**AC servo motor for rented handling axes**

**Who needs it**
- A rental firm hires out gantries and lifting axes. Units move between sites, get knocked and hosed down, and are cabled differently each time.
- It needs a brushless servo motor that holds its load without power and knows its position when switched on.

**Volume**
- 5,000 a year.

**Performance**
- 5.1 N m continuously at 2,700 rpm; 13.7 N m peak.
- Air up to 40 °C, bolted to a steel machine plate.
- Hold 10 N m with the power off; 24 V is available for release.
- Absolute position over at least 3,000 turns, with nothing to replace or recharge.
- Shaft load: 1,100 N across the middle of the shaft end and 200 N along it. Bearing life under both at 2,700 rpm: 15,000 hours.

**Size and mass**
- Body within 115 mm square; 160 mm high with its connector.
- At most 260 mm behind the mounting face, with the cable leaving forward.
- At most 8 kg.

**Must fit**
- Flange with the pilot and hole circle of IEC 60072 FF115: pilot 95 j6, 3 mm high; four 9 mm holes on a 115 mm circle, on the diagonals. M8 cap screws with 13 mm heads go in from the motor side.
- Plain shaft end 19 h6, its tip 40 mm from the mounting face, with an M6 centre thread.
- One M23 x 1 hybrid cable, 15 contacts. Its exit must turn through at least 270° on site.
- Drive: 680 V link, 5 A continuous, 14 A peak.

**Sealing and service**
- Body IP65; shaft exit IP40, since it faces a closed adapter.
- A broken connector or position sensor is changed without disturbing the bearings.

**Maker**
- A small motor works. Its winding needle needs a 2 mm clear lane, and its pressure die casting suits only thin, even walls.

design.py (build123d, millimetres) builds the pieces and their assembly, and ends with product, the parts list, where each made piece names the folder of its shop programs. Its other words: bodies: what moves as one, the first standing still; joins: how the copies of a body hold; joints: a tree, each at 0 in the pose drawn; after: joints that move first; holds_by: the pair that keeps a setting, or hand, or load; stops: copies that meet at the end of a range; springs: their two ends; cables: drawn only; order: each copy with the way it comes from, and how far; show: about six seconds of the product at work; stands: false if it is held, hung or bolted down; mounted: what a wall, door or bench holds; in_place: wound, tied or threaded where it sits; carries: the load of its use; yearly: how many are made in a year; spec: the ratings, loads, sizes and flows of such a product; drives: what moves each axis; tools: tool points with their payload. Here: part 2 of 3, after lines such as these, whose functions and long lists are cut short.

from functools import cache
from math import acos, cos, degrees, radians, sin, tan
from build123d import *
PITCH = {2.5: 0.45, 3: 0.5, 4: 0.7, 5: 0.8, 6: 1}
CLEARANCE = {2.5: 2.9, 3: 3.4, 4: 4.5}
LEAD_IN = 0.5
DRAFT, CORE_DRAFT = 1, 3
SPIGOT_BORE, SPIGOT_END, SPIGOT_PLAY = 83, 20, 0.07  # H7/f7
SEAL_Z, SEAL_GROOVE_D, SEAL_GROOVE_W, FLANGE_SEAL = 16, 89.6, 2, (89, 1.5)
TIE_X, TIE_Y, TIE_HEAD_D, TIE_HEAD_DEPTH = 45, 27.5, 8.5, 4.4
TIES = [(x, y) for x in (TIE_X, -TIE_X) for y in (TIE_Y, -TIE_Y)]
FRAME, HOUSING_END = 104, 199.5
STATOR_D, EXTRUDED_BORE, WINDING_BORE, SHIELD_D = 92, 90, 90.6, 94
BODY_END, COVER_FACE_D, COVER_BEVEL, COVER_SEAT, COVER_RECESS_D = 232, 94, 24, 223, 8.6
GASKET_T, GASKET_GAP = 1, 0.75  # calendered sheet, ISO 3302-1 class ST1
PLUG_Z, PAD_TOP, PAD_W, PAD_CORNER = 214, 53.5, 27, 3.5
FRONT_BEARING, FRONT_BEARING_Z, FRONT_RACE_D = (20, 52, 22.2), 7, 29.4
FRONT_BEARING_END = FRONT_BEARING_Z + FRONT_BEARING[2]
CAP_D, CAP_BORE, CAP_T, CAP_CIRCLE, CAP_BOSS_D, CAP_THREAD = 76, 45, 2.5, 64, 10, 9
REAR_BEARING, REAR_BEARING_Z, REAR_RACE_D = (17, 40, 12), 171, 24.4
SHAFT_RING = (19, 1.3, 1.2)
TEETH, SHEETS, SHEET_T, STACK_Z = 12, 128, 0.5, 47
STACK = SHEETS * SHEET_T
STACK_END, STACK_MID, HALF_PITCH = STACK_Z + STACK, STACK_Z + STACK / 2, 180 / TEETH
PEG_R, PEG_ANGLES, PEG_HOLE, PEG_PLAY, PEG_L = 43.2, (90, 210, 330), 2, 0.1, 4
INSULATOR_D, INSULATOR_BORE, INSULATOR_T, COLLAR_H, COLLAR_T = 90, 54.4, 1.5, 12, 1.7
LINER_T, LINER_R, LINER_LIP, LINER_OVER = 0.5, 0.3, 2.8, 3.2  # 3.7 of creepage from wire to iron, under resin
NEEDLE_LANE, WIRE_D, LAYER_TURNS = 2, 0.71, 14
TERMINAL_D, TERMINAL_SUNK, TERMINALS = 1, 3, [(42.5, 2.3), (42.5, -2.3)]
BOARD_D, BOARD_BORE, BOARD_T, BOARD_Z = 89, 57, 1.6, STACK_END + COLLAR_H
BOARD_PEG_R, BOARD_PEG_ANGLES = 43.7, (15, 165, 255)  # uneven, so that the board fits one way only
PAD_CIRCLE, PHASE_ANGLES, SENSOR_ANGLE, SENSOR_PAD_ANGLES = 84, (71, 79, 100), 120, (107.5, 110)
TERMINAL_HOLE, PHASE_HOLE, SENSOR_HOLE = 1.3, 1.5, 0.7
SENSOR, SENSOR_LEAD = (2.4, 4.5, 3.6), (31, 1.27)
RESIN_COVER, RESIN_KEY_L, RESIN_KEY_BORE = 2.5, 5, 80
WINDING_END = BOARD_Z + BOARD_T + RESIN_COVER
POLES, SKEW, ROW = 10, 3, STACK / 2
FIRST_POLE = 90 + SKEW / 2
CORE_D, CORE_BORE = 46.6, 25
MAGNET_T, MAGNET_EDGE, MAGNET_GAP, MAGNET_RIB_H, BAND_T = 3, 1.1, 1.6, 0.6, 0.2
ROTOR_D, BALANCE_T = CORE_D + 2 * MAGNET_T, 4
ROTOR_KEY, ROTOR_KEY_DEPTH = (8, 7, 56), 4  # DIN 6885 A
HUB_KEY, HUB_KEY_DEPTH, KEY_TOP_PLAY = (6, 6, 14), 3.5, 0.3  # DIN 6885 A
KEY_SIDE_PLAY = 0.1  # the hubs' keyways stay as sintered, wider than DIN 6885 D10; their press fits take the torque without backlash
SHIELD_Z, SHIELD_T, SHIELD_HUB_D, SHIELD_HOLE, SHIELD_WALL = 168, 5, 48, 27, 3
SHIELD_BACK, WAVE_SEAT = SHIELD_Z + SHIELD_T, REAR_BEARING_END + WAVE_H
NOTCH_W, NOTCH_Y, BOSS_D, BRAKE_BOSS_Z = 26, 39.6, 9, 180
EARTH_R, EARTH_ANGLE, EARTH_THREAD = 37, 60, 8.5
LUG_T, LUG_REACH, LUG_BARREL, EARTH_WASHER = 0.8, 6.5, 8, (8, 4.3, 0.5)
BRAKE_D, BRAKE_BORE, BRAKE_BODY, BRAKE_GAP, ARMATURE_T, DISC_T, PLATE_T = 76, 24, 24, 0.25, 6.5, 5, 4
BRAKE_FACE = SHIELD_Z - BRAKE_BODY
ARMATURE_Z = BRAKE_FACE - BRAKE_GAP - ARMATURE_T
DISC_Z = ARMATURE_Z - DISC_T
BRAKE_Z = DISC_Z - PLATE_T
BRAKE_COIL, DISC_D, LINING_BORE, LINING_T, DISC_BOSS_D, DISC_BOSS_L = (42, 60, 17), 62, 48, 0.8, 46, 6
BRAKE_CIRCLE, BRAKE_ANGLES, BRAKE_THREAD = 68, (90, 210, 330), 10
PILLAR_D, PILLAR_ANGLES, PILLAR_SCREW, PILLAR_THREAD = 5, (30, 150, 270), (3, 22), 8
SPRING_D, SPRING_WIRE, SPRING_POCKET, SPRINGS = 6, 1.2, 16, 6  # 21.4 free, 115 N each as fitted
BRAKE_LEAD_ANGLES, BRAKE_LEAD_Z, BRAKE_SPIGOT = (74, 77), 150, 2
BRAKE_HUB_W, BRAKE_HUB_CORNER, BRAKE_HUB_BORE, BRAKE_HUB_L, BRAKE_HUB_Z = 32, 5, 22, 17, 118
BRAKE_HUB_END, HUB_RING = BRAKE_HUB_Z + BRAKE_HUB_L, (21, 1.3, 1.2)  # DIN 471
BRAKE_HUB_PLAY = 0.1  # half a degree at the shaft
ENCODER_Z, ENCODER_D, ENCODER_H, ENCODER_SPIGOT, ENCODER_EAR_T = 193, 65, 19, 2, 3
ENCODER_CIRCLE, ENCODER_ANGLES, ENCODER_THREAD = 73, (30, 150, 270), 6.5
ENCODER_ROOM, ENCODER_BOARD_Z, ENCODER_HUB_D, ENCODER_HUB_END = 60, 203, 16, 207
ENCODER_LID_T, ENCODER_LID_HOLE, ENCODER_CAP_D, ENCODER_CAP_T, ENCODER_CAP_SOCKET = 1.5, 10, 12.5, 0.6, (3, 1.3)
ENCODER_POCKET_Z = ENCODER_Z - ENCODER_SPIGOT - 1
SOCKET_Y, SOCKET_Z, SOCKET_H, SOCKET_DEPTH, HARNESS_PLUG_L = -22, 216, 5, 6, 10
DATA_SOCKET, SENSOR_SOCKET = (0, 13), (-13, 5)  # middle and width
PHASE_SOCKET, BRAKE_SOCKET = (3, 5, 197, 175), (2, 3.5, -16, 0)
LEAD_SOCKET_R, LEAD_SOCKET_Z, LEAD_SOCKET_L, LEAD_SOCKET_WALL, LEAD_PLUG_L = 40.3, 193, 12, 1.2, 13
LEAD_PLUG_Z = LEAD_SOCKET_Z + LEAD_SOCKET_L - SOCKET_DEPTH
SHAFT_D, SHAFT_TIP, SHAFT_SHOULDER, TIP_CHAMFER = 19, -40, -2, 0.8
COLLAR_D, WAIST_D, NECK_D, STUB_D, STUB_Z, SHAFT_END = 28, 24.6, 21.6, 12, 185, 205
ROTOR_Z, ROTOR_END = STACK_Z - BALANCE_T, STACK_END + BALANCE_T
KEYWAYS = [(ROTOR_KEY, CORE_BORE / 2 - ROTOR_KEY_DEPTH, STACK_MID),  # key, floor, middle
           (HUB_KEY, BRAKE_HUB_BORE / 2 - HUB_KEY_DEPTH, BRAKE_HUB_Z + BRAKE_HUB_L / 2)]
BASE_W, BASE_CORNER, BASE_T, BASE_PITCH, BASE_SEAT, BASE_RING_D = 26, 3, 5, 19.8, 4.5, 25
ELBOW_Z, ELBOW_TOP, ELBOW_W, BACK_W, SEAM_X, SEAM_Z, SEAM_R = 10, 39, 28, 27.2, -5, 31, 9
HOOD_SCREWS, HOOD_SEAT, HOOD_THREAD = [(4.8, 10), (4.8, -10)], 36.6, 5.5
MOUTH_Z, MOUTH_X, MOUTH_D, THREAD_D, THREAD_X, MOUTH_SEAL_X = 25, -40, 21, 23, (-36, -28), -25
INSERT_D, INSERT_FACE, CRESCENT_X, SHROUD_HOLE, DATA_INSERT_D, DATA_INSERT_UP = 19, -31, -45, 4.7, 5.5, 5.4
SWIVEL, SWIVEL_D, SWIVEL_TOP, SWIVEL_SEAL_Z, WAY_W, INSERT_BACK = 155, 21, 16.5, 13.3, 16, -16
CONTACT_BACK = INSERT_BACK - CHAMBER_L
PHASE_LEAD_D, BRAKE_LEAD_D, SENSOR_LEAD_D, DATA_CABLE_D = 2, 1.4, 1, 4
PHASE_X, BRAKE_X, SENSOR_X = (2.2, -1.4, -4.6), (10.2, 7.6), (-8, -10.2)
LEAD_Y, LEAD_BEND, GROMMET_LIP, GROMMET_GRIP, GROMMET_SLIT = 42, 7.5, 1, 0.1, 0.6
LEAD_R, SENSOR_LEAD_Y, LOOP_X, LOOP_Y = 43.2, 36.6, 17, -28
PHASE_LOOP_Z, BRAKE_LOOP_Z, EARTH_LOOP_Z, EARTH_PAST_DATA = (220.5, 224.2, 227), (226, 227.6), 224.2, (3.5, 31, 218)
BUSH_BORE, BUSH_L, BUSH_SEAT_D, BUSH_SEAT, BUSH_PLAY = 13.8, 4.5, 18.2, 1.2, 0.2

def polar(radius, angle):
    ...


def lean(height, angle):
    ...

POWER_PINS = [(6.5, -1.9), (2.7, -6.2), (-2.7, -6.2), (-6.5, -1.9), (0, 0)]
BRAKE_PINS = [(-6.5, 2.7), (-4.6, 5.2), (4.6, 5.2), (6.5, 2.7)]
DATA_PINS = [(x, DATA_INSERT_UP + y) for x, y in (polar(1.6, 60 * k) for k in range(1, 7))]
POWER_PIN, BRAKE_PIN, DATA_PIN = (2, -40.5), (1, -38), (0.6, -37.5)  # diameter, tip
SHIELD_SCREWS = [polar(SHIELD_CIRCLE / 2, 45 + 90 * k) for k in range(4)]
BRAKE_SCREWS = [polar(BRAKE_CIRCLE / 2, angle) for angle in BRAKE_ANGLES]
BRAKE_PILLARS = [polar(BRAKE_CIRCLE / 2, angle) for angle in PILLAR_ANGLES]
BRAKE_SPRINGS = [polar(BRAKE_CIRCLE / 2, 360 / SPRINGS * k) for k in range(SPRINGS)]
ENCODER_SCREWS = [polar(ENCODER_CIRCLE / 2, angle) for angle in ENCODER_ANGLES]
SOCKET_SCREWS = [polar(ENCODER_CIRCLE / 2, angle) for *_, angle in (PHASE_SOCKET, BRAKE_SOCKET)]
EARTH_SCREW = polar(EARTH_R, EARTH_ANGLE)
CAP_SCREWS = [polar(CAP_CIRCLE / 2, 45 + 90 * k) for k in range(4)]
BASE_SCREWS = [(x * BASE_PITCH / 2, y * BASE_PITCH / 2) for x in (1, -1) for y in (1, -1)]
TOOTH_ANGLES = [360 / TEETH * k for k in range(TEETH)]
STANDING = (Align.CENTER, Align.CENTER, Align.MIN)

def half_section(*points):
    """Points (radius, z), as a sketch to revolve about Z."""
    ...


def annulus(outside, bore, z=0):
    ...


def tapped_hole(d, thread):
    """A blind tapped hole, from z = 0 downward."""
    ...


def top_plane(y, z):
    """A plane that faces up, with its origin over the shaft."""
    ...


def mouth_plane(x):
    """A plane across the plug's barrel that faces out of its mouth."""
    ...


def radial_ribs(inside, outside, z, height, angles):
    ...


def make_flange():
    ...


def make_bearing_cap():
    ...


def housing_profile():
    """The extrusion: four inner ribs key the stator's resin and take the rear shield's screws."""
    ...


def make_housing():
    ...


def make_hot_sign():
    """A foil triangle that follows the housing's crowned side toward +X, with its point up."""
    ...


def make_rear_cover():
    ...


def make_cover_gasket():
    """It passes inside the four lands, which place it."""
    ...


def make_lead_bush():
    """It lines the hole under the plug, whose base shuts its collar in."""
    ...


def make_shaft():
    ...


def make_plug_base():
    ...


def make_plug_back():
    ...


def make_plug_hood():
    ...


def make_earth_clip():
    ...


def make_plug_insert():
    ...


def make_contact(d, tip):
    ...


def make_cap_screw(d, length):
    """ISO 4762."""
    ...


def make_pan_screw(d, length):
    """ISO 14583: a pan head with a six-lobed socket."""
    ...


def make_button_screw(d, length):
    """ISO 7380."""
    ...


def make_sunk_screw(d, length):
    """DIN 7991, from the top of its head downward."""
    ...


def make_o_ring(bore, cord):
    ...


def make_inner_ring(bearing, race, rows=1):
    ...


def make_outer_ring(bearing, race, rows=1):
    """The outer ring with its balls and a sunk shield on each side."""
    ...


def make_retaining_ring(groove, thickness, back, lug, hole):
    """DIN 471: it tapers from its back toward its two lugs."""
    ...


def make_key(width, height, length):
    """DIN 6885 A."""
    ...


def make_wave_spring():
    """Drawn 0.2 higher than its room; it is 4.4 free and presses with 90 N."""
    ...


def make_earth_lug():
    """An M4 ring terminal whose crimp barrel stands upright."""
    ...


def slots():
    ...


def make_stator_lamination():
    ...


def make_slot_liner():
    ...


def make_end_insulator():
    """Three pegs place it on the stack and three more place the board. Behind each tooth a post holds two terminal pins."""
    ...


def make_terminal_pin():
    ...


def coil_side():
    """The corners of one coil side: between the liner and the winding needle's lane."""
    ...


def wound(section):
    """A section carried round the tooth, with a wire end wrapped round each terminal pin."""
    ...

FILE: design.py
def make_coil():
    start, inner, outer, end = coil_side()
    turns = [end + (start - end) * k / LAYER_TURNS - (0, 0.2) for k in range(LAYER_TURNS + 1)]
    with BuildSketch() as side:  # the turns under the top layer are drawn as one
        with BuildLine():
            FilletPolyline(turns[-1], inner, outer, turns[0], radius=LINER_R)
            for a, b in zip(turns, turns[1:]):
                SagittaArc(a, b, -0.18)
        make_face()
    return wound(side.sketch)


@cache
def make_temperature_sensor():
    """It is soldered flat under the board, which holds it against a coil end."""
    with BuildPart() as sensor:
        with Locations((SENSOR_LEAD[0], 0, COLLAR_H)):
            Box(*SENSOR, align=(Align.CENTER, Align.CENTER, Align.MAX))
            with GridLocations(0, 2 * SENSOR_LEAD[1], 1, 2):
                Cylinder(0.2, BOARD_T + 1, align=STANDING)
    return sensor.part


def board_outline():
    with BuildSketch() as outline:
        add(annulus(BOARD_D, BOARD_BORE))
        for angle in BOARD_PEG_ANGLES:
            SlotCenterPoint(polar(BOARD_D, angle), polar(BOARD_PEG_R, angle), PEG_HOLE, mode=Mode.SUBTRACT)
    return outline.sketch


def make_connection_board():
    with BuildPart() as board:
        extrude(board_outline(), BOARD_T)
        with PolarLocations(0, TEETH), Locations(*TERMINALS):
            Hole(TERMINAL_HOLE / 2)
        with Locations(*(polar(PAD_CIRCLE / 2, angle) for angle in PHASE_ANGLES)):
            Hole(PHASE_HOLE / 2)
        with Locations(*(polar(PAD_CIRCLE / 2, angle) for angle in SENSOR_PAD_ANGLES)):
            Hole(SENSOR_HOLE / 2)
        with PolarLocations(SENSOR_LEAD[0], 1, SENSOR_ANGLE), Locations((0, SENSOR_LEAD[1]), (0, -SENSOR_LEAD[1])):
            Hole(SENSOR_HOLE / 2)
    return board.part


def make_potting():
    """Cast under vacuum in the housing, round a mandrel. It fills the slots, buries coil ends and board, and keys between the housing's ribs."""
    with BuildSketch() as side:
        Polygon(*coil_side(), align=None)
        chamfer(side.vertices().sort_by(Axis.Y)[:2], LINER_R / 2)
    with BuildSketch(Plane.XY.offset(WINDING_END - STACK_MID)) as keys:
        add(annulus(EXTRUDED_BORE, RESIN_KEY_BORE))
        add(housing_profile(), mode=Mode.SUBTRACT)
    with BuildPart() as resin:
        with BuildSketch():
            add(slots())
            Circle(INSULATOR_BORE / 2, mode=Mode.SUBTRACT)
        extrude(amount=STACK / 2, both=True)
        extrude(annulus(STATOR_D, INSULATOR_BORE, -STACK / 2), -COLLAR_H)
        extrude(annulus(WINDING_BORE, INSULATOR_BORE, STACK / 2), WINDING_END - STACK_END)
        extrude(keys.sketch.faces().sort_by(Axis.Y)[:3], RESIN_KEY_L)
        with Locations(Location((0, 0, -STACK / 2), (0, 180, 0)), (0, 0, STACK / 2)):
            add(make_end_insulator(), mode=Mode.SUBTRACT)
        with PolarLocations(0, TEETH, HALF_PITCH):
            add(make_slot_liner(), mode=Mode.SUBTRACT)
        with PolarLocations(0, TEETH):
            add(wound(side.sketch), mode=Mode.SUBTRACT)
            with Locations(*((x, y, STACK / 2) for x, y in TERMINALS)):
                add(make_terminal_pin(), mode=Mode.SUBTRACT)
        extrude(Pos(Z=BOARD_Z - STACK_MID) * board_outline(), BOARD_T, mode=Mode.SUBTRACT)
        with Locations(Location((0, 0, STACK / 2), (0, 0, SENSOR_ANGLE))):
            add(make_temperature_sensor(), mode=Mode.SUBTRACT)
        with BuildSketch(Plane.XY.offset(WINDING_END - STACK_MID)):
            for angles, d in ((PHASE_ANGLES, PHASE_LEAD_D), (SENSOR_PAD_ANGLES, SENSOR_LEAD_D)):
                with Locations(*(polar(PAD_CIRCLE / 2, angle) for angle in angles)):
                    Circle(d / 2)
        extrude(amount=-RESIN_COVER, mode=Mode.SUBTRACT)
    return resin.part


# Rotor

def keyed_outline(bore, keyway):
    """A bore with a DIN 6885 keyway toward +Y."""
    (width, height, _), floor, _ = keyway
    with BuildSketch() as outline:
        Circle(bore / 2)
        RectangleRounded(width + 2 * KEY_SIDE_PLAY, floor + height + KEY_TOP_PLAY, 0.3, align=(Align.CENTER, Align.MIN))
    return outline.sketch


def keyed_bore(bore, length, keyway, stock):
    """The same with a lead-in at each end; stock is what the bore keeps for grinding."""
    r, c = bore / 2, LEAD_IN
    with BuildPart() as tool:
        extrude(keyed_outline(bore - 2 * stock, keyway), length)
        for end, inward in ((0, c), (length, length - c)):
            revolve(half_section((0, end), (r + c, end), (r + 0.1, inward), (0, inward)), Axis.Z)
    return tool.part


def core_outline():
    """Ribs place the magnets. The poles lie half the skew off the keyway, and the second core is turned over."""
    with BuildSketch() as outline:
        Circle(CORE_D / 2)
        with PolarLocations(CORE_D / 2, POLES, FIRST_POLE + 180 / POLES):
            RectangleRounded(2 * MAGNET_RIB_H, MAGNET_GAP - 0.1, 0.3)
    return outline.sketch


def make_rotor_core(stock=0):
    with BuildPart() as core:
        extrude(core_outline(), ROW)
        add(keyed_bore(CORE_BORE, ROW, KEYWAYS[0], stock), mode=Mode.SUBTRACT)
    return core.part


def make_magnet():
    seat = CORE_D / 2
    foot = Vector((seat ** 2 - (MAGNET_GAP / 2) ** 2) ** 0.5, -MAGNET_GAP / 2)
    low, high = (p.rotate(Axis.Z, 180 / POLES) for p in (foot, foot + (MAGNET_EDGE, 0)))
    with BuildPart() as magnet:
        with BuildSketch():
            with BuildLine():
                back = ThreePointArc(low, (seat, 0), (low.X, -low.Y))
                crown = ThreePointArc(high, (ROTOR_D / 2, 0), (high.X, -high.Y))
                Line(back @ 0, crown @ 0)
                Line(back @ 1, crown @ 1)
            make_face()
        extrude(amount=ROW, dir=(0, 0, 1))
    return magnet.part


def make_rotor_band():
    with BuildPart() as band:
        extrude(annulus(ROTOR_D + 2 * BAND_T, ROTOR_D), (STACK + BALANCE_T) / 2, both=True)
    return band.part


def make_balance_ring():
    with BuildPart() as ring:
        extrude(annulus(ROTOR_D, CORE_BORE), BALANCE_T)
        chamfer(ring.edges().filter_by(GeomType.CIRCLE), LEAD_IN)
    return ring.part


def hub_outline(play=0):
    """A corner of the square lies over the keyway."""
    with BuildSketch() as outline:
        RectangleRounded(BRAKE_HUB_W - play, BRAKE_HUB_W - play, BRAKE_HUB_CORNER, rotation=45)
    return outline.sketch


def make_brake_hub(stock=0):
    with BuildPart() as hub:
        extrude(hub_outline(BRAKE_HUB_PLAY), BRAKE_HUB_L - 1)
        extrude(Pos(Z=BRAKE_HUB_L - 1) * hub_outline(BRAKE_HUB_PLAY + 0.3), 1, taper=45)  # lead-in, with a land for the punch
        add(keyed_bore(BRAKE_HUB_BORE, BRAKE_HUB_L, KEYWAYS[1], stock), mode=Mode.SUBTRACT)
    return hub.part


# Rear shield

SHIELD_REAR = [  # the cast rear side, from the bearing hub over the plate to the encoder's wall
    (SHIELD_HUB_D / 2 - 1, WAVE_SEAT + SHIELD_WALL), (SHIELD_HUB_D / 2 - 0.2, SHIELD_BACK + 1), (SHIELD_HUB_D / 2 + 0.8, SHIELD_BACK),
    (ENCODER_D / 2 - 2.5, SHIELD_BACK), (ENCODER_D / 2 - 1.5, SHIELD_BACK + 1), (ENCODER_D / 2 - 0.6, ENCODER_POCKET_Z)]
SHIELD_RIM = [(ENCODER_D / 2 + 2.5, ENCODER_Z), (ENCODER_D / 2 + 3.2, SHIELD_BACK + 1), (ENCODER_D / 2 + 4.2, SHIELD_BACK)]


def shield_bosses(stock=0):
    """Bosses for the brake, encoder, socket and earth screws, and ribs from the hub to the wall."""
    with BuildPart() as bosses:
        for places, top in ((BRAKE_SCREWS, BRAKE_BOSS_Z), ([*ENCODER_SCREWS, *SOCKET_SCREWS, EARTH_SCREW], ENCODER_Z + stock)):
            with Locations(*((x, y, SHIELD_BACK) for x, y in places)):
                Cone(BOSS_D / 2, BOSS_D / 2 - lean(top - SHIELD_BACK, 1.5 * DRAFT), top - SHIELD_BACK, align=STANDING)
        add(radial_ribs(SHIELD_HUB_D / 2 - 2, ENCODER_D / 2 + 1, SHIELD_BACK, BRAKE_BOSS_Z - SHIELD_BACK - 1, BRAKE_ANGLES + ENCODER_ANGLES))
    return bosses.part


def screw_windows():
    """Three gaps in the encoder's wall, through which a driver reaches the brake's screws."""
    deep = ENCODER_Z + 1 - BRAKE_BOSS_Z
    with BuildPart() as windows:
        with Locations(*((x, y, BRAKE_BOSS_Z) for x, y in BRAKE_SCREWS)):
            Cone(BOSS_D / 2, BOSS_D / 2 + lean(deep, CORE_DRAFT), deep, align=STANDING)
    return windows.part


def lead_notch():
    with BuildPart() as notch:
        with BuildSketch(Plane.XY.offset(SHIELD_Z - 1)):
            with Locations((0, NOTCH_Y)):
                RectangleRounded(NOTCH_W, NOTCH_W, 2, align=(Align.CENTER, Align.MIN))
        extrude(amount=SHIELD_T + 1, taper=-CORE_DRAFT)
    return notch.part


def make_rear_shield():
    hole, seat, pocket, pilot, c = SHIELD_HOLE / 2, REAR_BEARING[1] / 2, ENCODER_D / 2, (SHIELD_D - SPIGOT_PLAY) / 2, LEAD_IN
    with BuildPart() as shield:
        revolve(half_section((seat + c, SHIELD_Z), (seat, SHIELD_Z + c), (seat, WAVE_SEAT), (hole, WAVE_SEAT),
                             (hole, WAVE_SEAT + SHIELD_WALL), *SHIELD_REAR, (pocket, ENCODER_Z), *SHIELD_RIM,
                             (pilot, SHIELD_BACK), (pilot, SHIELD_Z + c), (pilot - c, SHIELD_Z)), Axis.Z)
        add(shield_bosses())
        add(screw_windows(), mode=Mode.SUBTRACT)
        add(lead_notch(), mode=Mode.SUBTRACT)
        revolve(half_section((0, ENCODER_POCKET_Z), (pocket, ENCODER_POCKET_Z), (pocket, ENCODER_Z - 0.3), (pocket + 0.3, ENCODER_Z),
                             (0, ENCODER_Z)), Axis.Z, mode=Mode.SUBTRACT)
        with Locations(*((x, y, ENCODER_Z) for x, y in ENCODER_SCREWS + SOCKET_SCREWS)):
            add(tapped_hole(3, ENCODER_THREAD), mode=Mode.SUBTRACT)
        with Locations((*EARTH_SCREW, ENCODER_Z)):
            add(tapped_hole(4, EARTH_THREAD), mode=Mode.SUBTRACT)
        with Locations(*((x, y, SHIELD_BACK) for x, y in SHIELD_SCREWS + BRAKE_SCREWS)):
            Hole(CLEARANCE[4] / 2)
    return shield.part


def make_lead_grommet():
    """A comb: the seven leads snap into it sideways, and it is then pushed into the shield's notch. A lip lies on each face of the shield."""
    with BuildPart() as grommet:
        extrude(annulus(SHIELD_D - SPIGOT_PLAY, 0, SHIELD_Z), SHIELD_T)
        add(lead_notch(), mode=Mode.INTERSECT)
        with Locations((0, NOTCH_Y, SHIELD_Z - GROMMET_LIP), (0, NOTCH_Y, SHIELD_BACK)):
            Box(NOTCH_W - 6, 2 * GROMMET_LIP, GROMMET_LIP, align=STANDING)
        for places, d in ((PHASE_X, PHASE_LEAD_D), (BRAKE_X, BRAKE_LEAD_D), (SENSOR_X, SENSOR_LEAD_D)):
            with Locations(*((x, LEAD_Y, SHIELD_BACK) for x in places)):
                Hole((d - GROMMET_GRIP) / 2)
                Box(GROMMET_SLIT, NOTCH_W, 3 * SHIELD_T, align=(Align.CENTER, Align.MIN, Align.CENTER), mode=Mode.SUBTRACT)
    return grommet.part


# Brake

def make_brake_body():
    inside, outside, depth = BRAKE_COIL
    with BuildPart() as body:
        extrude(annulus(BRAKE_D, BRAKE_BORE), BRAKE_BODY)
        extrude(annulus(REAR_BEARING[1] - SPIGOT_PLAY, BRAKE_BORE, BRAKE_BODY), BRAKE_SPIGOT)
        chamfer(body.edges().group_by(Axis.Z)[-1], LEAD_IN)
        extrude(annulus(outside, inside), depth, mode=Mode.SUBTRACT)
        with Locations(*BRAKE_SPRINGS):
            Cylinder(SPRING_D / 2 + 0.2, SPRING_POCKET, align=STANDING, mode=Mode.SUBTRACT)
        with Locations(*((x, y, BRAKE_BODY) for x, y in BRAKE_SCREWS)):
            add(tapped_hole(4, BRAKE_THREAD), mode=Mode.SUBTRACT)
        with Locations(*(Location((x, y, 0), (180, 0, 0)) for x, y in BRAKE_PILLARS)):
            add(tapped_hole(PILLAR_SCREW[0], PILLAR_THREAD), mode=Mode.SUBTRACT)
        with Locations((0, 0, BRAKE_LEAD_Z - BRAKE_FACE)), PolarLocations(BRAKE_CIRCLE / 2, 1, sum(BRAKE_LEAD_ANGLES) / 2):
            Cylinder(2.5, BRAKE_D - outside, rotation=(0, 90, 0), mode=Mode.SUBTRACT)
    return body.part


def make_brake_coil():
    inside, outside, depth = BRAKE_COIL
    with BuildPart() as coil:
        extrude(annulus(outside, inside, depth), 1 - depth)
    return coil.part


def make_brake_armature():
    """It slides on the pillars."""
    with BuildPart() as armature:
        extrude(annulus(BRAKE_D, BRAKE_BORE), ARMATURE_T)
        chamfer(armature.edges().group_by(Axis.Z)[0].sort_by(SortBy.RADIUS)[0], LEAD_IN)
        with Locations(*BRAKE_PILLARS):
            Hole(PILLAR_D / 2 + 0.05)
    return armature.part


def make_brake_counterplate():
    with BuildPart() as plate:
        extrude(annulus(BRAKE_D, LINING_BORE), PLATE_T)
        with Locations(*(Location((x, y, 0), (180, 0, 0)) for x, y in BRAKE_PILLARS)):
            CounterSinkHole(CLEARANCE[3] / 2, PILLAR_SCREW[0], counter_sink_angle=90)
    return plate.part


def make_brake_disc():
    """An aluminium carrier with a lining on each face. Its boss reaches through the counterplate, where it is seen to find the hub."""
    with BuildPart() as disc:
        extrude(annulus(DISC_D, 0), DISC_T)
        for z in (0, DISC_T):
            extrude(annulus(LINING_BORE, 0, z), LINING_T, both=True, mode=Mode.SUBTRACT)
        extrude(annulus(DISC_BOSS_D, 0, LINING_T), -DISC_BOSS_L - LINING_T)
        extrude(hub_outline(), DISC_BOSS_L + DISC_T, both=True, mode=Mode.SUBTRACT)
        chamfer(disc.faces().sort_by(Axis.Z)[0].inner_wires()[0].edges(), LEAD_IN)
    return disc.part


def make_sleeve(outside, bore, length):
    with BuildPart() as sleeve:
        extrude(annulus(outside, bore), length)
    return sleeve.part


# Encoder

def harness_plug_outline(width, play=0):
    """A plug seen along its leads. The rib at one side is its key."""
    with BuildSketch() as outline:
        Rectangle(width + play, SOCKET_H + play)
        with Locations((width / 4, SOCKET_H / 2)):
            Rectangle(1 + play, 1.2 + play)
    return outline.sketch


def make_harness_plug(width, length=HARNESS_PLUG_L):
    with BuildPart() as plug:
        extrude(harness_plug_outline(width), length)
        with BuildSketch(Plane.YZ):  # latch
            Polygon((-SOCKET_H / 2, 1), (-SOCKET_H / 2, 3), (-SOCKET_H / 2 - 0.5, 3), align=None)
        extrude(amount=1, both=True)
    return plug.part


def lead_plug_place(angle):
    """A plug in its socket beside the encoder, with its latch outward."""
    return Location((*polar(LEAD_SOCKET_R, angle), LEAD_PLUG_Z), (0, 0, angle + 90))


def make_lead_socket(ways, pitch, angle, screw_angle):
    """It stands beside the encoder on one screwed ear, with its mouth just out of the housing."""
    width, wall, screw = ways * pitch, LEAD_SOCKET_WALL, polar(ENCODER_CIRCLE / 2, screw_angle)
    with BuildPart() as socket:
        with BuildSketch(Plane.XY.offset(LEAD_SOCKET_Z)):
            with PolarLocations(LEAD_SOCKET_R, 1, angle):
                RectangleRounded(SOCKET_H + 2 * wall, width + 2 * wall, wall)
        extrude(amount=LEAD_SOCKET_L)
        with BuildSketch(Plane.XY.offset(ENCODER_Z)):
            SlotCenterPoint((Vector(screw) + polar(LEAD_SOCKET_R, angle)) / 2, screw, SOCKET_H + wall)
            with Locations(screw):
                Circle(CLEARANCE[3] / 2, mode=Mode.SUBTRACT)
        extrude(amount=ENCODER_EAR_T)
        extrude(lead_plug_place(angle) * harness_plug_outline(width, 0.1), SOCKET_DEPTH, mode=Mode.SUBTRACT)
        with Locations(lead_plug_place(angle) * Pos(0, -SOCKET_H / 2, 1.8)):
            Box(2.4, 3 * wall, 2.5, mode=Mode.SUBTRACT)
    return socket.part


def make_lead_plug(ways, pitch):
    return make_harness_plug(ways * pitch, LEAD_PLUG_L)


def make_encoder_case():
    lid = ENCODER_Z + ENCODER_H
    with BuildPart() as case:
        extrude(annulus(ENCODER_D - SPIGOT_PLAY, 0, lid), -ENCODER_H - ENCODER_SPIGOT)
        chamfer(case.edges().filter_by(GeomType.CIRCLE), LEAD_IN)
        with BuildSketch(Plane.XY.offset(ENCODER_Z)):
            with PolarLocations(ENCODER_CIRCLE / 2 - 3, len(ENCODER_ANGLES), ENCODER_ANGLES[0]):
                SlotCenterToCenter(6, 8)
        extrude(amount=ENCODER_EAR_T)
        extrude(annulus(ENCODER_ROOM, 0, lid - ENCODER_LID_T), -ENCODER_H - ENCODER_SPIGOT, mode=Mode.SUBTRACT)
        with Locations((0, 0, lid)):
            Hole(ENCODER_LID_HOLE / 2)
            with Locations(*ENCODER_SCREWS):
                Hole(CLEARANCE[3] / 2)
        for x, width in (DATA_SOCKET, SENSOR_SOCKET):
            with Locations((x, SOCKET_Y + SOCKET_DEPTH, lid)):
                Box(width + 2, SOCKET_DEPTH + 2, SOCKET_Z - lid + SOCKET_H / 2 + 0.9, align=(Align.CENTER, Align.MAX, Align.MIN))
            extrude(top_plane(SOCKET_Y, SOCKET_Z) * Pos(x) * harness_plug_outline(width, 0.1), SOCKET_DEPTH, mode=Mode.SUBTRACT)
            with Locations((x, SOCKET_Y + 1.8, SOCKET_Z + SOCKET_H / 2)):
                Box(2.4, 2.5, 2, mode=Mode.SUBTRACT)
    return case.part


def make_encoder_cap():
    """The encoder's own screw plug, M10 x 0.5. It shuts the lid over the turning centre screw, and keeps the slack leads off it."""
    key, deep = ENCODER_CAP_SOCKET
    with BuildPart() as cap:
        extrude(annulus(ENCODER_CAP_D, 0), ENCODER_CAP_T)
        extrude(annulus(ENCODER_LID_HOLE, 0), -ENCODER_LID_T)
        tip, *_, top = cap.edges().filter_by(GeomType.CIRCLE).sort_by(Axis.Z)
        chamfer([tip, top], LEAD_IN)
        with BuildSketch(Plane.XY.offset(ENCODER_CAP_T)):
            RegularPolygon(key / 2, 6, major_radius=False)
        extrude(amount=-deep, mode=Mode.SUBTRACT)
    return cap.part


def make_encoder_board():
    """The scanning board, with its three turn-counting wheels and two chips."""
    with BuildPart() as board:
        extrude(annulus(ENCODER_ROOM, ENCODER_HUB_D + 2), BOARD_T)
        with Locations((0, 0, BOARD_T)):
            with PolarLocations(17, 3, 210, 180):
                Cylinder(8.3, 3.5, align=STANDING)
            with PolarLocations(19, 2, 60, 120):
                Box(8, 8, 1.2, align=STANDING)
    return board.part


def make_encoder_rotor():
    with BuildPart() as rotor:
        extrude(annulus(ENCODER_HUB_D, STUB_D, SHAFT_END), ENCODER_Z - SHAFT_END)
        chamfer(rotor.edges().group_by(Axis.Z)[0], LEAD_IN)
        extrude(annulus(ENCODER_HUB_D, CLEARANCE[4], SHAFT_END), ENCODER_HUB_END - SHAFT_END)
        extrude(annulus(ENCODER_ROOM - 3, ENCODER_HUB_D, ENCODER_BOARD_Z - 1), -BOARD_T)
    return rotor.part


# Places

MOTOR = Location(Plane((0, 0, FRAME / 2), x_dir=(0, 1, 0), z_dir=(1, 0, 0)))
PLUG = Location((PLUG_Z, 0, FRAME / 2 + PAD_TOP))


def along(z, x=0, y=0, turn=0):
    return MOTOR * Location((x, y, z), (0, 0, turn))


def facing_front(z, x=0, y=0):
    return MOTOR * Location((x, y, z), (0, 180, 0))


def facing_up(y, z, x=0):
    return MOTOR * top_plane(y, z).location * Pos(x)


def in_mouth(x, across=0, up=0):
    return PLUG * mouth_plane(x).location * Pos(across, up)


if __name__ == "__main__":
    lamination, insulator, liner, coil = make_stator_lamination(), make_end_insulator(), make_slot_liner(), make_coil()
    core, magnet, balance_ring = make_rotor_core(), make_magnet(), make_balance_ring()
    brake_spring = make_sleeve(SPRING_D, SPRING_D - 2 * SPRING_WIRE, SPRING_POCKET + BRAKE_GAP)
    pillar, pillar_screw = make_sleeve(PILLAR_D, CLEARANCE[3], BRAKE_FACE - DISC_Z), make_sunk_screw(*PILLAR_SCREW)
    terminal_pin, button_screw, hot_sign = make_terminal_pin(), make_button_screw(4, 10), make_hot_sign()
    power_pin, brake_pin, data_pin = make_contact(*POWER_PIN), make_contact(*BRAKE_PIN), make_contact(*DATA_PIN)
    m4 = {length: make_cap_screw(4, length) for length in (8, 12, 20, 35)}
    m3, base_screw, hood_screw = make_cap_screw(3, 8), make_pan_screw(3, 10), make_pan_screw(2.5, 10)
    rows = [facing_front(STACK_MID), along(STACK_MID)]
    assembly = Compound(children=[
        MOTOR * make_housing(),  # Housing-1
        MOTOR * make_flange(),  # Flange-1
        MOTOR * make_rear_shield(),  # Rear shield-1
        MOTOR * make_rear_cover(),  # Rear cover-1
        along(SEAL_Z) * make_o_ring(*FLANGE_SEAL),  # Flange seal-1
        along(HOUSING_END - (GASKET_T - GASKET_GAP) / 2) * make_cover_gasket(),  # Cover gasket-1
        *[facing_front(TIE_HEAD_DEPTH, x, y) * m4[20] for x, y in TIES],  # Flange screw
        *[along(SHIELD_BACK, x, y) * m4[12] for x, y in SHIELD_SCREWS],  # Shield screw
        *[along(COVER_SEAT, x, y) * m4[35] for x, y in TIES],  # Cover screw
        *[row * hot_sign for row in rows],  # Hot surface sign
        *[along(STACK_Z + k * SHEET_T) * lamination for k in range(SHEETS)],  # Stator lamination
        *[place * insulator for place in (facing_front(STACK_Z), along(STACK_END))],  # End insulator
        *[along(STACK_END, turn=angle) * Pos(x, y) * terminal_pin for angle in TOOTH_ANGLES for x, y in TERMINALS],  # Terminal pin
        *[along(STACK_MID, turn=angle + HALF_PITCH) * liner for angle in TOOTH_ANGLES],  # Slot liner
        *[along(STACK_MID, turn=angle) * coil for angle in TOOTH_ANGLES],  # Stator coil
        along(STACK_END, turn=SENSOR_ANGLE) * make_temperature_sensor(),  # Temperature sensor-1
        along(BOARD_Z) * make_connection_board(),  # Connection board-1
        along(STACK_MID) * make_potting(),  # Potting-1
        MOTOR * make_shaft(),  # Shaft-1
        facing_up(*KEYWAYS[0][1:]) * make_key(*ROTOR_KEY),  # Rotor key-1
        facing_up(*KEYWAYS[1][1:]) * make_key(*HUB_KEY),  # Hub key-1
        *[row * core for row in rows],  # Rotor core
        *[row * Rot(Z=FIRST_POLE + 360 / POLES * k) * magnet for row in rows for k in range(POLES)],  # Rotor magnet
        *[along(z) * balance_ring for z in (ROTOR_Z, STACK_END)],  # Balance ring
        along(STACK_MID) * make_rotor_band(),  # Rotor band-1
        along(BRAKE_HUB_Z) * make_brake_hub(),  # Brake hub-1
        along(BRAKE_HUB_END) * make_retaining_ring(HUB_RING[0], HUB_RING[2], 2.8, 4.2, 2),  # Hub circlip-1
        along(FRONT_BEARING_Z) * make_inner_ring(FRONT_BEARING, FRONT_RACE_D, 2),  # Front bearing inner-1
        along(FRONT_BEARING_Z) * make_outer_ring(FRONT_BEARING, FRONT_RACE_D, 2),  # Front bearing outer-1
        along(REAR_BEARING_Z) * make_inner_ring(REAR_BEARING, REAR_RACE_D),  # Rear bearing inner-1
        along(REAR_BEARING_Z) * make_outer_ring(REAR_BEARING, REAR_RACE_D),  # Rear bearing outer-1
        facing_front(FRONT_BEARING_Z) * make_retaining_ring(SHAFT_RING[0], SHAFT_RING[2], 2.6, 4, 2),  # Shaft circlip-1
        along(FRONT_BEARING_END) * make_bearing_cap(),  # Bearing cap-1
        *[along(FRONT_BEARING_END + CAP_T, x, y) * button_screw for x, y in CAP_SCREWS],  # Bearing cap screw
        facing_front(WAVE_SEAT) * make_wave_spring(),  # Wave spring-1
        along(BRAKE_FACE) * make_brake_body(),  # Brake body-1
        along(BRAKE_FACE) * make_brake_coil(),  # Brake coil-1
        *[along(BRAKE_FACE - BRAKE_GAP, x, y) * brake_spring for x, y in BRAKE_SPRINGS],  # Brake spring
        along(ARMATURE_Z) * make_brake_armature(),  # Brake armature-1
        along(DISC_Z) * make_brake_disc(),  # Brake disc-1
        *[along(DISC_Z, x, y) * pillar for x, y in BRAKE_PILLARS],  # Brake pillar
        along(BRAKE_Z) * make_brake_counterplate(),  # Brake counterplate-1
        *[facing_front(BRAKE_Z, x, y) * pillar_screw for x, y in BRAKE_PILLARS],  # Brake pillar screw
        *[along(BRAKE_BOSS_Z, x, y) * m4[20] for x, y in BRAKE_SCREWS],  # Brake screw
        MOTOR * make_encoder_case(),  # Encoder case-1
        along(ENCODER_BOARD_Z) * make_encoder_board(),  # Encoder board-1
        MOTOR * make_encoder_rotor(),  # Encoder rotor-1
        *[along(ENCODER_Z + ENCODER_EAR_T, x, y) * m3 for x, y in ENCODER_SCREWS],  # Encoder screw
        along(ENCODER_HUB_END) * button_screw,  # Encoder centre screw-1
        along(ENCODER_Z + ENCODER_H) * make_encoder_cap(),  # Encoder cap-1
        facing_up(SOCKET_Y, SOCKET_Z, DATA_SOCKET[0]) * make_harness_plug(DATA_SOCKET[1]),  # Encoder connector-1
        facing_up(SOCKET_Y, SOCKET_Z, SENSOR_SOCKET[0]) * make_harness_plug(SENSOR_SOCKET[1]),  # Sensor connector-1
        MOTOR * make_lead_socket(*PHASE_SOCKET),  # Phase socket-1
        MOTOR * make_lead_socket(*BRAKE_SOCKET),  # Brake socket-1
        *[along(ENCODER_Z + ENCODER_EAR_T, x, y) * m3 for x, y in SOCKET_SCREWS],  # Socket screw
        MOTOR * lead_plug_place(PHASE_SOCKET[2]) * make_lead_plug(*PHASE_SOCKET[:2]),  # Phase connector-1
        MOTOR * lead_plug_place(BRAKE_SOCKET[2]) * make_lead_plug(*BRAKE_SOCKET[:2]),  # Brake connector-1
        along(ENCODER_Z, *EARTH_SCREW, turn=EARTH_ANGLE - 90) * make_earth_lug(),  # Earth lug-1
        along(ENCODER_Z + LUG_T, *EARTH_SCREW) * make_sleeve(*EARTH_WASHER),  # Earth washer-1
        along(ENCODER_Z + LUG_T + EARTH_WASHER[2], *EARTH_SCREW) * m4[8],  # Earth screw-1
        MOTOR * make_lead_grommet(),  # Lead grommet-1
        PLUG * Pos(Z=-BUSH_SEAT) * make_lead_bush(),  # Lead bush-1
        PLUG * make_plug_base(),  # Plug base-1
        PLUG * Pos(Z=0.6) * make_o_ring(19, 1.5),  # Base seal-1
        *[PLUG * Pos(x, y, BASE_SEAT) * base_screw for x, y in BASE_SCREWS],  # Base screw
        PLUG * Pos(Z=SWIVEL_SEAL_Z) * make_o_ring(19, 1),  # Swivel seal-1
        PLUG * make_plug_back(),  # Plug back-1
        PLUG * make_plug_hood(),  # Plug hood-1
        *[PLUG * Pos(x, y, HOOD_SEAT) * hood_screw for x, y in HOOD_SCREWS],  # Hood screw
        PLUG * make_plug_insert(),  # Plug insert-1

        *[in_mouth(CONTACT_BACK, *place) * power_pin for place in POWER_PINS],  # Power contact
        *[in_mouth(CONTACT_BACK, *place) * brake_pin for place in BRAKE_PINS],  # Brake contact
        *[in_mouth(CONTACT_BACK, *place) * data_pin for place in DATA_PINS],  # Data contact
        in_mouth(CONTACT_BACK) * make_earth_clip(),  # Earth clip-1
        in_mouth(MOUTH_SEAL_X) * make_o_ring(21, 2),  # Mouth seal-1
    ])


# Wiring. Stations are (point, heading) in the motor's own axes.

REARWARD, FORWARD, UPWARD, DOWNWARD = (0, 0, 1), (0, 0, -1), (0, 1, 0), (0, -1, 0)


def world(x, y, z):
    return [z, x, y + FRAME / 2]


def station(point, heading, body="frame"):
    return [body, world(*point), [heading[2], heading[0], heading[1]]]


def through_grommet(x):
    return [station((x, LEAD_Y, z), REARWARD) for z in (SHIELD_Z - GROMMET_LIP, SHIELD_BACK + GROMMET_LIP)]


def from_board(angle, x):
    """From a pad of the board, over the brake and through the grommet."""
    return [*(station((*polar(PAD_CIRCLE / 2, angle), z), REARWARD) for z in (BOARD_Z + BOARD_T, WINDING_END)),
            station((x, LEAD_Y, BRAKE_LEAD_Z), REARWARD), *through_grommet(x)]


def from_brake(angle, x):
    outward = (*polar(1, angle), 0)
    return [*(station((*polar(radius, angle), BRAKE_LEAD_Z), outward) for radius in (BRAKE_COIL[1] / 2, BRAKE_D / 2 - 3)),
            station((*polar(BRAKE_D / 2 - 3 + LEAD_BEND, angle), BRAKE_LEAD_Z + LEAD_BEND), REARWARD), *through_grommet(x)]


def to_contact(pin, x, z, bend=LEAD_BEND):
    """Up the swivel at x, z from its axis, and forward into the back of a contact."""
    y = PAD_TOP + MOUTH_Z + pin[1]
    return [station((x, y - bend, PLUG_Z + z), UPWARD, "elbow"),
            *(station((-pin[0], y, PLUG_Z + place), FORWARD, "elbow") for place in (z - bend, CONTACT_BACK))]


def socket_way(socket, way):
    ways, pitch, angle, _ = socket
    return Vector(LEAD_SOCKET_R, pitch * (way - (ways - 1) / 2)).rotate(Axis.Z, angle)


def to_socket(x, socket, way, nest):
    """From the grommet round the encoder's wall into a socket. Laid straight, the lead reaches well out of the housing."""
    end, bend = socket_way(socket, way), (LEAD_SOCKET_Z - SHIELD_BACK - GROMMET_LIP) / 2
    turn, z = 1 if end.X < 0 else -1, LEAD_SOCKET_Z - bend + nest
    first = degrees(acos(x / LEAD_R) + turn * (bend + nest) / LEAD_R)
    last = 90 + turn * degrees(acos(end.Y / end.length) - (bend - nest / 2) / LEAD_R)
    angles = [first + (last - first) * k / 3 for k in range(4)]
    return [*(station((*polar(LEAD_R, angle), z), (*polar(turn, angle + 90), 0)) for angle in angles),
            station((end.X, end.Y, LEAD_SOCKET_Z), REARWARD)]


def from_plug(socket, way, behind, pin, x, z):
    """From a plug through a loop behind the encoder to a contact: slack for the swivel, and for holding the cover aside."""
    start = socket_way(socket, way)
    side = 1 if start.X > 0 else -1
    heading = Vector(-side, -1).normalized()
    bent = start + heading * LEAD_BEND
    return [*(station((start.X, start.Y, place), REARWARD) for place in (LEAD_PLUG_Z + LEAD_PLUG_L, behind - LEAD_BEND)),
            station((bent.X, bent.Y, behind), tuple(heading)), station((side * LOOP_X, LOOP_Y, behind), (-side, 0, 0)),
            *(station((side * (LOOP_X - LEAD_BEND), y, behind), UPWARD) for y in (LOOP_Y + LEAD_BEND, LEAD_BEND)),
            station((x, PAD_TOP - BUSH_SEAT - BUSH_L, PLUG_Z + z), UPWARD), *to_contact(pin, x, z)]


def to_sensor_socket(start, x):
    on_lid = ENCODER_Z + ENCODER_H + SENSOR_LEAD_D
    return [*(station((start, SENSOR_LEAD_Y, z), REARWARD) for z in (WAVE_SEAT, on_lid - LEAD_BEND)),
            station((start, SENSOR_LEAD_Y - LEAD_BEND, on_lid), DOWNWARD), station((x, SOCKET_Y + HARNESS_PLUG_L, SOCKET_Z), DOWNWARD)]


def from_lug():
    """The earth lead has its slack in a loop behind the encoder."""
    x, y, z = Vector(*EARTH_SCREW, ENCODER_Z + LUG_BARREL) + polar(LUG_REACH, EARTH_ANGLE + 90)
    behind, low = EARTH_LOOP_Z, LEAD_BEND
    return [station((x, y, z), REARWARD), station((x, y, behind - LEAD_BEND), REARWARD), station((x, y - LEAD_BEND, behind), DOWNWARD),
            station((x, low, behind), DOWNWARD), station((x - LEAD_BEND, low - LEAD_BEND, behind), (-1, 0, 0)),
            station((x - 2 * LEAD_BEND, low, behind), UPWARD), station(EARTH_PAST_DATA, (0, 1, -0.5)),
            station((0, PAD_TOP - BUSH_L, PLUG_Z - 1), UPWARD)]


def from_encoder():
    """The data cable lies in one full turn behind the encoder: 80 of slack for the swivel and the cover."""
    x, bend = DATA_SOCKET[0], 3.25 * DATA_CABLE_D
    turn = [station((x + bend - bend * cos(radians(angle)), bend * sin(radians(angle)), SOCKET_Z + SOCKET_H * min(angle / 270, 1)),
                    (*polar(1, 90 - angle), 0)) for angle in range(0, 361, 90)]
    return [station((x, SOCKET_Y + HARNESS_PLUG_L, SOCKET_Z), UPWARD), *turn, station((0, PAD_TOP - BUSH_L, PLUG_Z + 3), UPWARD)]


def lead(d, colour, *stations):
    return {"d": d, "finish": f"{colour} plastic", "through": list(stations)}


def copies(name, count):
    return [f"{name}-{k + 1}" for k in range(count)]


def made(folder, material, finish, **more):
    return {"folder": folder, "material": material, "finish": finish, **more}


def bought(name, material, finish, grams, **more):
    return {"bought": name, "material": material, "finish": finish, "grams": grams, **more}


def put(names, way, travel):
    return {"put": [names] if isinstance(names, str) else names, "from": way, "travel": travel}


FRONT, REAR, ABOVE, BELOW = [-1, 0, 0], [1, 0, 0], [0, 0, 1], [0, 0, -1]
BRAKE = "spring-applied holding brake 24 V DC 18 W, 13 N m, 76 x 40"
LOCATING_BEARING = "double-row ball bearing 3304 A-2Z, 20 x 52 x 22.2, C 23.6 kN"
ENCODER = "inductive multi-turn absolute encoder 65 mm, 19 + 12 bit, 3.6 to 14 V 0.7 W"
RECEPTACLE = "M23 x 1 hybrid receptacle, angled and turnable, 15 contacts, 850 V 30 A"
LAMINATIONS, LINERS, COILS = copies("Stator lamination", SHEETS), copies("Slot liner", TEETH), copies("Stator coil", TEETH)
MAGNETS, PINS = copies("Rotor magnet", 2 * POLES), copies("Terminal pin", 2 * TEETH)
CONTACTS = copies("Power contact", len(POWER_PINS)) + copies("Brake contact", len(BRAKE_PINS)) + copies("Data contact", len(DATA_PINS))
PRESSED_ON_SHAFT = ["Balance ring-1", "Rotor core-1", "Rotor core-2", "Balance ring-2", "Brake hub-1", "Front bearing inner-1", "Rear bearing inner-1"]
BRAKE_PARTS = ["Brake body-1", "Brake coil-1", "Brake armature-1", "Brake disc-1", "Brake counterplate-1",
               *copies("Brake pillar", 3), *copies("Brake pillar screw", 3), *copies("Brake spring", SPRINGS)]

product = {
    "name": "AC servo motor, 100 mm frame, with holding brake and multi-turn encoder",
    "yearly": 5000,
    "pieces": {
        "Housing": made("housing", "aluminium 6063-T6", "aluminium"),
        "Flange": made("flange", "aluminium A356", "aluminium"),  # gravity die-cast for its solid corners
        "Bearing cap": made("bearing_cap", "structural steel S355", "zinc steel"),
        "Rear shield": made("rear_shield", "aluminium A380", "aluminium"),
        "Rear cover": made("rear_cover", "aluminium A380", "aluminium"),
        "Cover gasket": made("cover_gasket", "rubber FKM", "black rubber"),
        "Lead grommet": made("lead_grommet", "silicone", "#b5482e plastic"),
        "Lead bush": made("lead_bush", "PBT-GF30 V0", "black plastic"),
        # The strip is bought with its insulating bonding varnish on both faces.
        "Stator lamination": made("stator_lamination", "electrical steel M400-50A", "steel"),
        "End insulator": made("end_insulator", "PPS-GF40", "#e2d6b4 plastic"),
        "Slot liner": made("slot_liner", "PPSU", "#d9a441 plastic"),
        "Connection board": made("connection_board", "FR4", "green plastic"),
        "Shaft": made("shaft", "alloy steel 42CrMo4", "steel"),
        "Rotor core": made("rotor_core", "sintered steel", "steel"),
        "Balance ring": made("balance_ring", "brass C360", "brass"),
        "Brake hub": made("brake_hub", "sintered steel", "steel"),
        "Stator coil": bought("enamelled copper wire 0.71, grade 2, 11.2 m, 0.49 ohm", "copper", "copper", 40),
        "Terminal pin": bought("barbed terminal pin 1 x 8, tinned", "phosphor bronze", "tin", 0.06),
        "Potting": bought("epoxy potting resin, class F", "resin", "clear", 110),
        "Temperature sensor": bought("Pt1000 winding temperature sensor, insulated", "ceramic", "white plastic", 0.3),
        "Rotor magnet": bought("NdFeB N38UH arc magnet 13.6 x 32 x 3, nickel plated", "NdFeB", "nickel", 7.7),
        "Rotor band": bought("glass banding tape 0.2, resin impregnated", "fabric", "clear", 4),
        "Rotor key": bought("parallel key DIN 6885 A 8 x 7 x 56", "steel C45", "steel", 24),
        "Hub key": bought("parallel key DIN 6885 A 6 x 6 x 14", "steel C45", "steel", 3.5),
        "Front bearing inner": bought(LOCATING_BEARING, "bearing steel 100Cr6", "steel", 55),
        "Front bearing outer": bought(LOCATING_BEARING, "bearing steel 100Cr6", "steel", 145),
        "Rear bearing inner": {"bought": "BEARING 6203"},  # both bearings are greased for life, with C3 play
        "Rear bearing outer": {"bought": "BEARING 6203"},
        "Shaft circlip": bought("circlip DIN 471 20 x 1.2", "spring steel", "steel", 1.3, flexible=True),
        "Hub circlip": bought("circlip DIN 471 22 x 1.2", "spring steel", "steel", 1.5, flexible=True),
        "Wave spring": bought("bearing preload wave spring 39 x 33 x 0.4, 90 N at 3", "spring steel", "steel", 1.1, flexible=True),
        "Brake body": bought(BRAKE, "steel", "zinc steel", 555, threads=[
            {"male": False, "d": 4, "pitch": PITCH[4], "from": [x, y, BRAKE_BODY], "to": [x, y, BRAKE_BODY - BRAKE_THREAD]} for x, y in BRAKE_SCREWS]),
        "Brake coil": bought(BRAKE, "copper", "copper", 127),
        "Brake spring": bought(BRAKE, "spring steel", "steel", 1.4),
        "Brake armature": bought(BRAKE, "steel", "blackened steel", 205),
        "Brake disc": bought(BRAKE, "friction lining", "#6b4a2f plastic", 35),
        "Brake pillar": bought(BRAKE, "steel", "steel", 1),
        "Brake pillar screw": bought(BRAKE, "steel", "blackened steel", 1.3),
        "Brake counterplate": bought(BRAKE, "steel", "zinc steel", 84),
        "Encoder case": bought(ENCODER, "aluminium", "dark grey paint", 45),
        "Encoder cap": bought(ENCODER, "aluminium", "aluminium", 0.5),
        "Encoder board": bought(ENCODER, "FR4", "green plastic", 18),
        "Encoder rotor": bought(ENCODER, "steel", "steel", 30),
        "Encoder connector": bought("12-pin crimp connector, 2 mm pitch, 130 C, keyed and latched", "PA6-GF30 V0", "white plastic", 1),
        "Sensor connector": bought("2-pin crimp connector, 2 mm pitch, 130 C, keyed and latched", "PA6-GF30 V0", "white plastic", 0.4),
        "Phase socket": bought("3-pin crimp socket with mounting ear, 5 mm pitch, 800 V 15 A, 130 C, keyed", "PA6-GF30 V0", "white plastic", 2.5),
        "Phase connector": bought("3-pin crimp connector, 5 mm pitch, 800 V 15 A, 130 C, keyed and latched", "PA6-GF30 V0", "white plastic", 1.6),
        "Brake socket": bought("2-pin crimp socket with mounting ear, 3.5 mm pitch, 5 A, 130 C, keyed", "PA6-GF30 V0", "white plastic", 1.3),
        "Brake connector": bought("2-pin crimp connector, 3.5 mm pitch, 5 A, 130 C, keyed and latched", "PA6-GF30 V0", "white plastic", 0.7),
        "Earth lug": bought("earth ring terminal M4, 1 mm2, right-angled", "copper", "tin", 0.9),
        "Earth washer": bought("serrated lock washer DIN 6798 A 4.3", "spring steel", "zinc steel", 0.1),  # its teeth pressed flat
        "Plug base": bought(RECEPTACLE, "zinc", "nickel", 27),
        "Plug back": bought(RECEPTACLE, "zinc", "nickel", 29, threads=[
            {"male": False, "d": 2.5, "pitch": PITCH[2.5], "from": [x, y, SEAM_Z], "to": [x, y, SEAM_Z - HOOD_THREAD]} for x, y in HOOD_SCREWS]),
        "Plug hood": bought(RECEPTACLE, "zinc", "nickel", 70),
        "Plug insert": bought(RECEPTACLE, "PA6-GF30", "#77756f plastic", 6, inside="black plastic"),
        "Power contact": bought(RECEPTACLE, "brass", "gold", 0.48),
        "Brake contact": bought(RECEPTACLE, "brass", "gold", 0.1),
        "Data contact": bought(RECEPTACLE, "brass", "gold", 0.04),
        "Earth clip": bought(RECEPTACLE, "phosphor bronze", "tin", 0.3, flexible=True),
        "Flange seal": {"bought": "ORING 89x1.5", "material": "rubber FKM"},
        "Base seal": {"bought": "ORING 19x1.5", "material": "rubber FKM"},
        "Swivel seal": {"bought": "ORING 19x1", "material": "rubber FKM"},
        "Mouth seal": {"bought": "ORING 21x2", "material": "rubber FKM"},
        "Hot surface sign": bought("hot-surface warning sign ISO 7010 W017, self-adhesive aluminium foil, 40 mm, 150 C", "aluminium", "yellow paint", 0.36),
        # All screws but the earth screw are set with thread locker, the M4 to 2 N m.
        "Flange screw": {"bought": "ISO4762 M4x20", "finish": "zinc steel"},
        "Cover screw": {"bought": "ISO4762 M4x35", "finish": "zinc steel"},
        "Bearing cap screw": {"bought": "ISO7380 M4x10"},
        "Shield screw": {"bought": "ISO4762 M4x12"},
        "Brake screw": {"bought": "ISO4762 M4x20"},
        "Encoder screw": {"bought": "ISO4762 M3x8"},
        "Socket screw": {"bought": "ISO4762 M3x8"},
        "Encoder centre screw": {"bought": "ISO7380 M4x10"},
        "Earth screw": {"bought": "ISO4762 M4x8", "finish": "zinc steel"},
        "Base screw": {"bought": "ISO7045 M3x10", "finish": "zinc steel"},
        "Hood screw": {"bought": "ISO7045 M2.5x10", "finish": "zinc steel"},
    },
    "bodies": {
        "frame": ["Housing-1"],
        "rotor": ["Shaft-1", *PRESSED_ON_SHAFT, *MAGNETS, "Rotor key-1", "Hub key-1", "Rotor band-1", "Shaft circlip-1",
                  "Hub circlip-1", "Encoder rotor-1", "Encoder centre screw-1",
                  "Brake disc-1"],  # the disc also floats along its hub by the brake's gap
        "armature": ["Brake armature-1"],
        "elbow": ["Plug back-1", "Plug hood-1", "Plug insert-1", "Earth clip-1", "Mouth seal-1", *copies("Hood screw", 2), *CONTACTS],
    },
    "joins": [
        *[[a, b, "glue"] for a, b in zip(["End insulator-1", *LAMINATIONS], [*LAMINATIONS, "End insulator-2"])],
        *[[sheet, "Housing-1", "press"] for sheet in LAMINATIONS],  # shrunk in at 170 C
        *[[pin, "End insulator-2", "press"] for pin in PINS],
        *[[pin, COILS[k // 2], "solder"] for k, pin in enumerate(PINS)],
        *[[piece, "Connection board-1", "solder"] for piece in [*PINS, "Temperature sensor-1"]],
        *[[piece, "Potting-1", "glue"] for piece in [*COILS, *copies("End insulator", 2), "Connection board-1", "Temperature sensor-1", "Housing-1"]],
        *[[piece, "Shaft-1", "press"] for piece in PRESSED_ON_SHAFT],
        *[[magnet, f"Rotor core-{k // POLES + 1}", "glue"] for k, magnet in enumerate(MAGNETS)],
        *[[piece, f"Balance ring-{k}", "glue"] for k in (1, 2) for piece in ("Rotor band-1", f"Rotor core-{k}")],
        ["Encoder connector-1", "Encoder case-1", "snap"],
        ["Sensor connector-1", "Encoder case-1", "snap"],
        ["Phase connector-1", "Phase socket-1", "snap"],
        ["Brake connector-1", "Brake socket-1", "snap"],
        *[[sign, "Housing-1", "glue"] for sign in copies("Hot surface sign", 2)],
    ],
    "joints": [
        {"name": "shaft", "type": "hinge", "on": "frame", "moves": "rotor", "at": world(0, 0, FRONT_BEARING_END), "axis": FRONT,
         "after": {"brake": BRAKE_GAP}},
        {"name": "brake", "type": "slide", "on": "frame", "moves": "armature", "at": world(0, 0, ARMATURE_Z), "axis": REAR,
         "range": [0, BRAKE_GAP]},
        {"name": "plug swivel", "type": "hinge", "on": "frame", "moves": "elbow", "at": world(0, PAD_TOP + SWIVEL_SEAL_Z, PLUG_Z),
         "axis": ABOVE, "range": [-SWIVEL, SWIVEL], "holds_by": ["Swivel seal-1", "Plug back-1"]},
    ],
    "stops": [{"joint": "brake", "at": 0, "between": ["Brake armature-1", "Brake disc-1"]},
              {"joint": "brake", "at": BRAKE_GAP, "between": ["Brake armature-1", "Brake body-1"]},
              *[{"joint": "plug swivel", "at": end, "between": ["Plug back-1", "Plug base-1"]} for end in (-SWIVEL, SWIVEL)]],
    "springs": [{"copy": spring, "from": ["frame", world(x, y, BRAKE_FACE + SPRING_POCKET)], "to": ["armature", world(x, y, BRAKE_FACE - BRAKE_GAP)]}
                for spring, (x, y) in zip(copies("Brake spring", SPRINGS), BRAKE_SPRINGS)],
    # Direct drive: 256 turns a phase and 0.64 mWb a pole give 97 V at 1000 rpm; 16200 degrees a second are 2700 rpm.
    "drives": [{"joint": "shaft", "by": ["Stator coil-1", "Rotor magnet-1"], "rated": 5.1, "peak": 13.7, "speed": 16200, "brake": True}],
    "tools": [{"on": "Shaft-1", "at": world(0, 0, SHAFT_TIP / 2), "payload_kg": 112}],
    # The servo drive feeds all rails through the M23 plug, and holds the fuses, the current limit, the stop circuit and the brake's surge suppressor.
    #   Earth: contact PE, its clip to the elbow, and 1 mm2 to the lug and screw on the rear shield.
    #   Brake output, 24 V 0.75 A: contacts 1 and 2, two leads of 0.35 mm2, 2-pin connector and socket, brake coil.
    #   Encoder input, 3.6 to 14 V 0.15 A with RS485 clock and data: contacts 5 to 10, one screened cable, 12-pin connector.
    #   Pt1000, 1 mA from the encoder: board, two leads of 0.14 mm2, 2-pin connector.
    "cables": [
        *[lead(PHASE_LEAD_D, colour, *from_board(PHASE_ANGLES[k], PHASE_X[k]), *to_socket(PHASE_X[k], PHASE_SOCKET, k, (1 - k) * PHASE_LEAD_D))
          for k, colour in enumerate(("grey", "brown", "black"))],
        lead(PHASE_LEAD_D, "black", *from_plug(PHASE_SOCKET, 2, PHASE_LOOP_Z[0], POWER_PINS[0], -4.6, -3)),
        lead(PHASE_LEAD_D, "brown", *from_plug(PHASE_SOCKET, 1, PHASE_LOOP_Z[1], POWER_PINS[1], -2.2, -4)),
        lead(PHASE_LEAD_D, "grey", *from_plug(PHASE_SOCKET, 0, PHASE_LOOP_Z[2], POWER_PINS[2], 2.2, -4)),
        lead(PHASE_LEAD_D, "#9ab82a", *from_lug(), *to_contact(POWER_PINS[4], 0, -1)),
        *[lead(BRAKE_LEAD_D, colour, *from_brake(BRAKE_LEAD_ANGLES[k], BRAKE_X[k]), *to_socket(BRAKE_X[k], BRAKE_SOCKET, k, 2 * k - 1))
          for k, colour in enumerate(("red", "blue"))],
        lead(BRAKE_LEAD_D, "red", *from_plug(BRAKE_SOCKET, 0, BRAKE_LOOP_Z[0], BRAKE_PINS[0], 5.6, -1)),
        lead(BRAKE_LEAD_D, "blue", *from_plug(BRAKE_SOCKET, 1, BRAKE_LOOP_Z[1], BRAKE_PINS[1], 4.1, 0)),
        lead(DATA_CABLE_D, "black", *from_encoder(), *to_contact((0, DATA_INSERT_UP), 0, 3, 2 * LEAD_BEND)),
        *[lead(SENSOR_LEAD_D, "white", *from_board(angle, x), *to_sensor_socket(x, SENSOR_SOCKET[0] + pin))
          for angle, x, pin in zip(SENSOR_PAD_ANGLES, SENSOR_X, (1, -1))],
    ],
    "order": [
        {"put": ["Housing-1"]},
        {"group": "stator", "steps": [
            {"put": LAMINATIONS[:1]},
            *[put(sheet, REAR, 5) for sheet in LAMINATIONS[1:]],
            put("End insulator-1", FRONT, 20),
            put("End insulator-2", REAR, 20),
            put(PINS, REAR, 15),
            put(LINERS, FRONT, 90),
            {"put": COILS, "in_place": "wound"},
            {"group": "board", "steps": [{"put": ["Connection board-1"]}, put("Temperature sensor-1", FRONT, 10)]},
            put("@board", REAR, 30)]},
        put("@stator", FRONT, 125),
        {"put": ["Potting-1"], "in_place": "poured"},
        {"group": "rotor", "steps": [
            {"put": ["Shaft-1"]},
            put("Balance ring-1", REAR, 175),
            put("Rotor key-1", ABOVE, 25),
            put("Rotor core-1", REAR, 170),  # both cores are held against the same flank of the key as they go on, which keeps the skew
            put("Rotor core-2", REAR, 140),
            *[put(magnet, [0, *polar(1, 90 + (-1, 1)[k // POLES] * (SKEW / 2 + 360 / POLES * k))], 12) for k, magnet in enumerate(MAGNETS)],
            put("Balance ring-2", REAR, 115),
            {"put": ["Rotor band-1"], "in_place": "wound"},
            put("Hub key-1", ABOVE, 25),
            put("Brake hub-1", REAR, 90),
            put("Hub circlip-1", REAR, 70),
            put(BRAKE_PARTS, REAR, 90),  # closed, with its disc centred; turned on to the hub in full view
            put(["Rear bearing inner-1", "Rear bearing outer-1"], REAR, 45),
            {"group": "shield", "steps": [{"put": ["Rear shield-1"]}, put("Wave spring-1", FRONT, 25)]},
            put("@shield", REAR, 50),
            put(copies("Brake screw", 3), REAR, 50)]},
        put("@rotor", REAR, 250),  # on a guide mandrel, with the stator's leads lying in the shield's open notch
        put(copies("Shield screw", 4), REAR, 50),
        {"group": "front end", "steps": [
            {"put": ["Flange-1"]},
            put(["Front bearing inner-1", "Front bearing outer-1"], REAR, 30),
            put("Bearing cap-1", REAR, 10),
            put(copies("Bearing cap screw", 4), REAR, 20),
            put("Flange seal-1", REAR, 25)]},
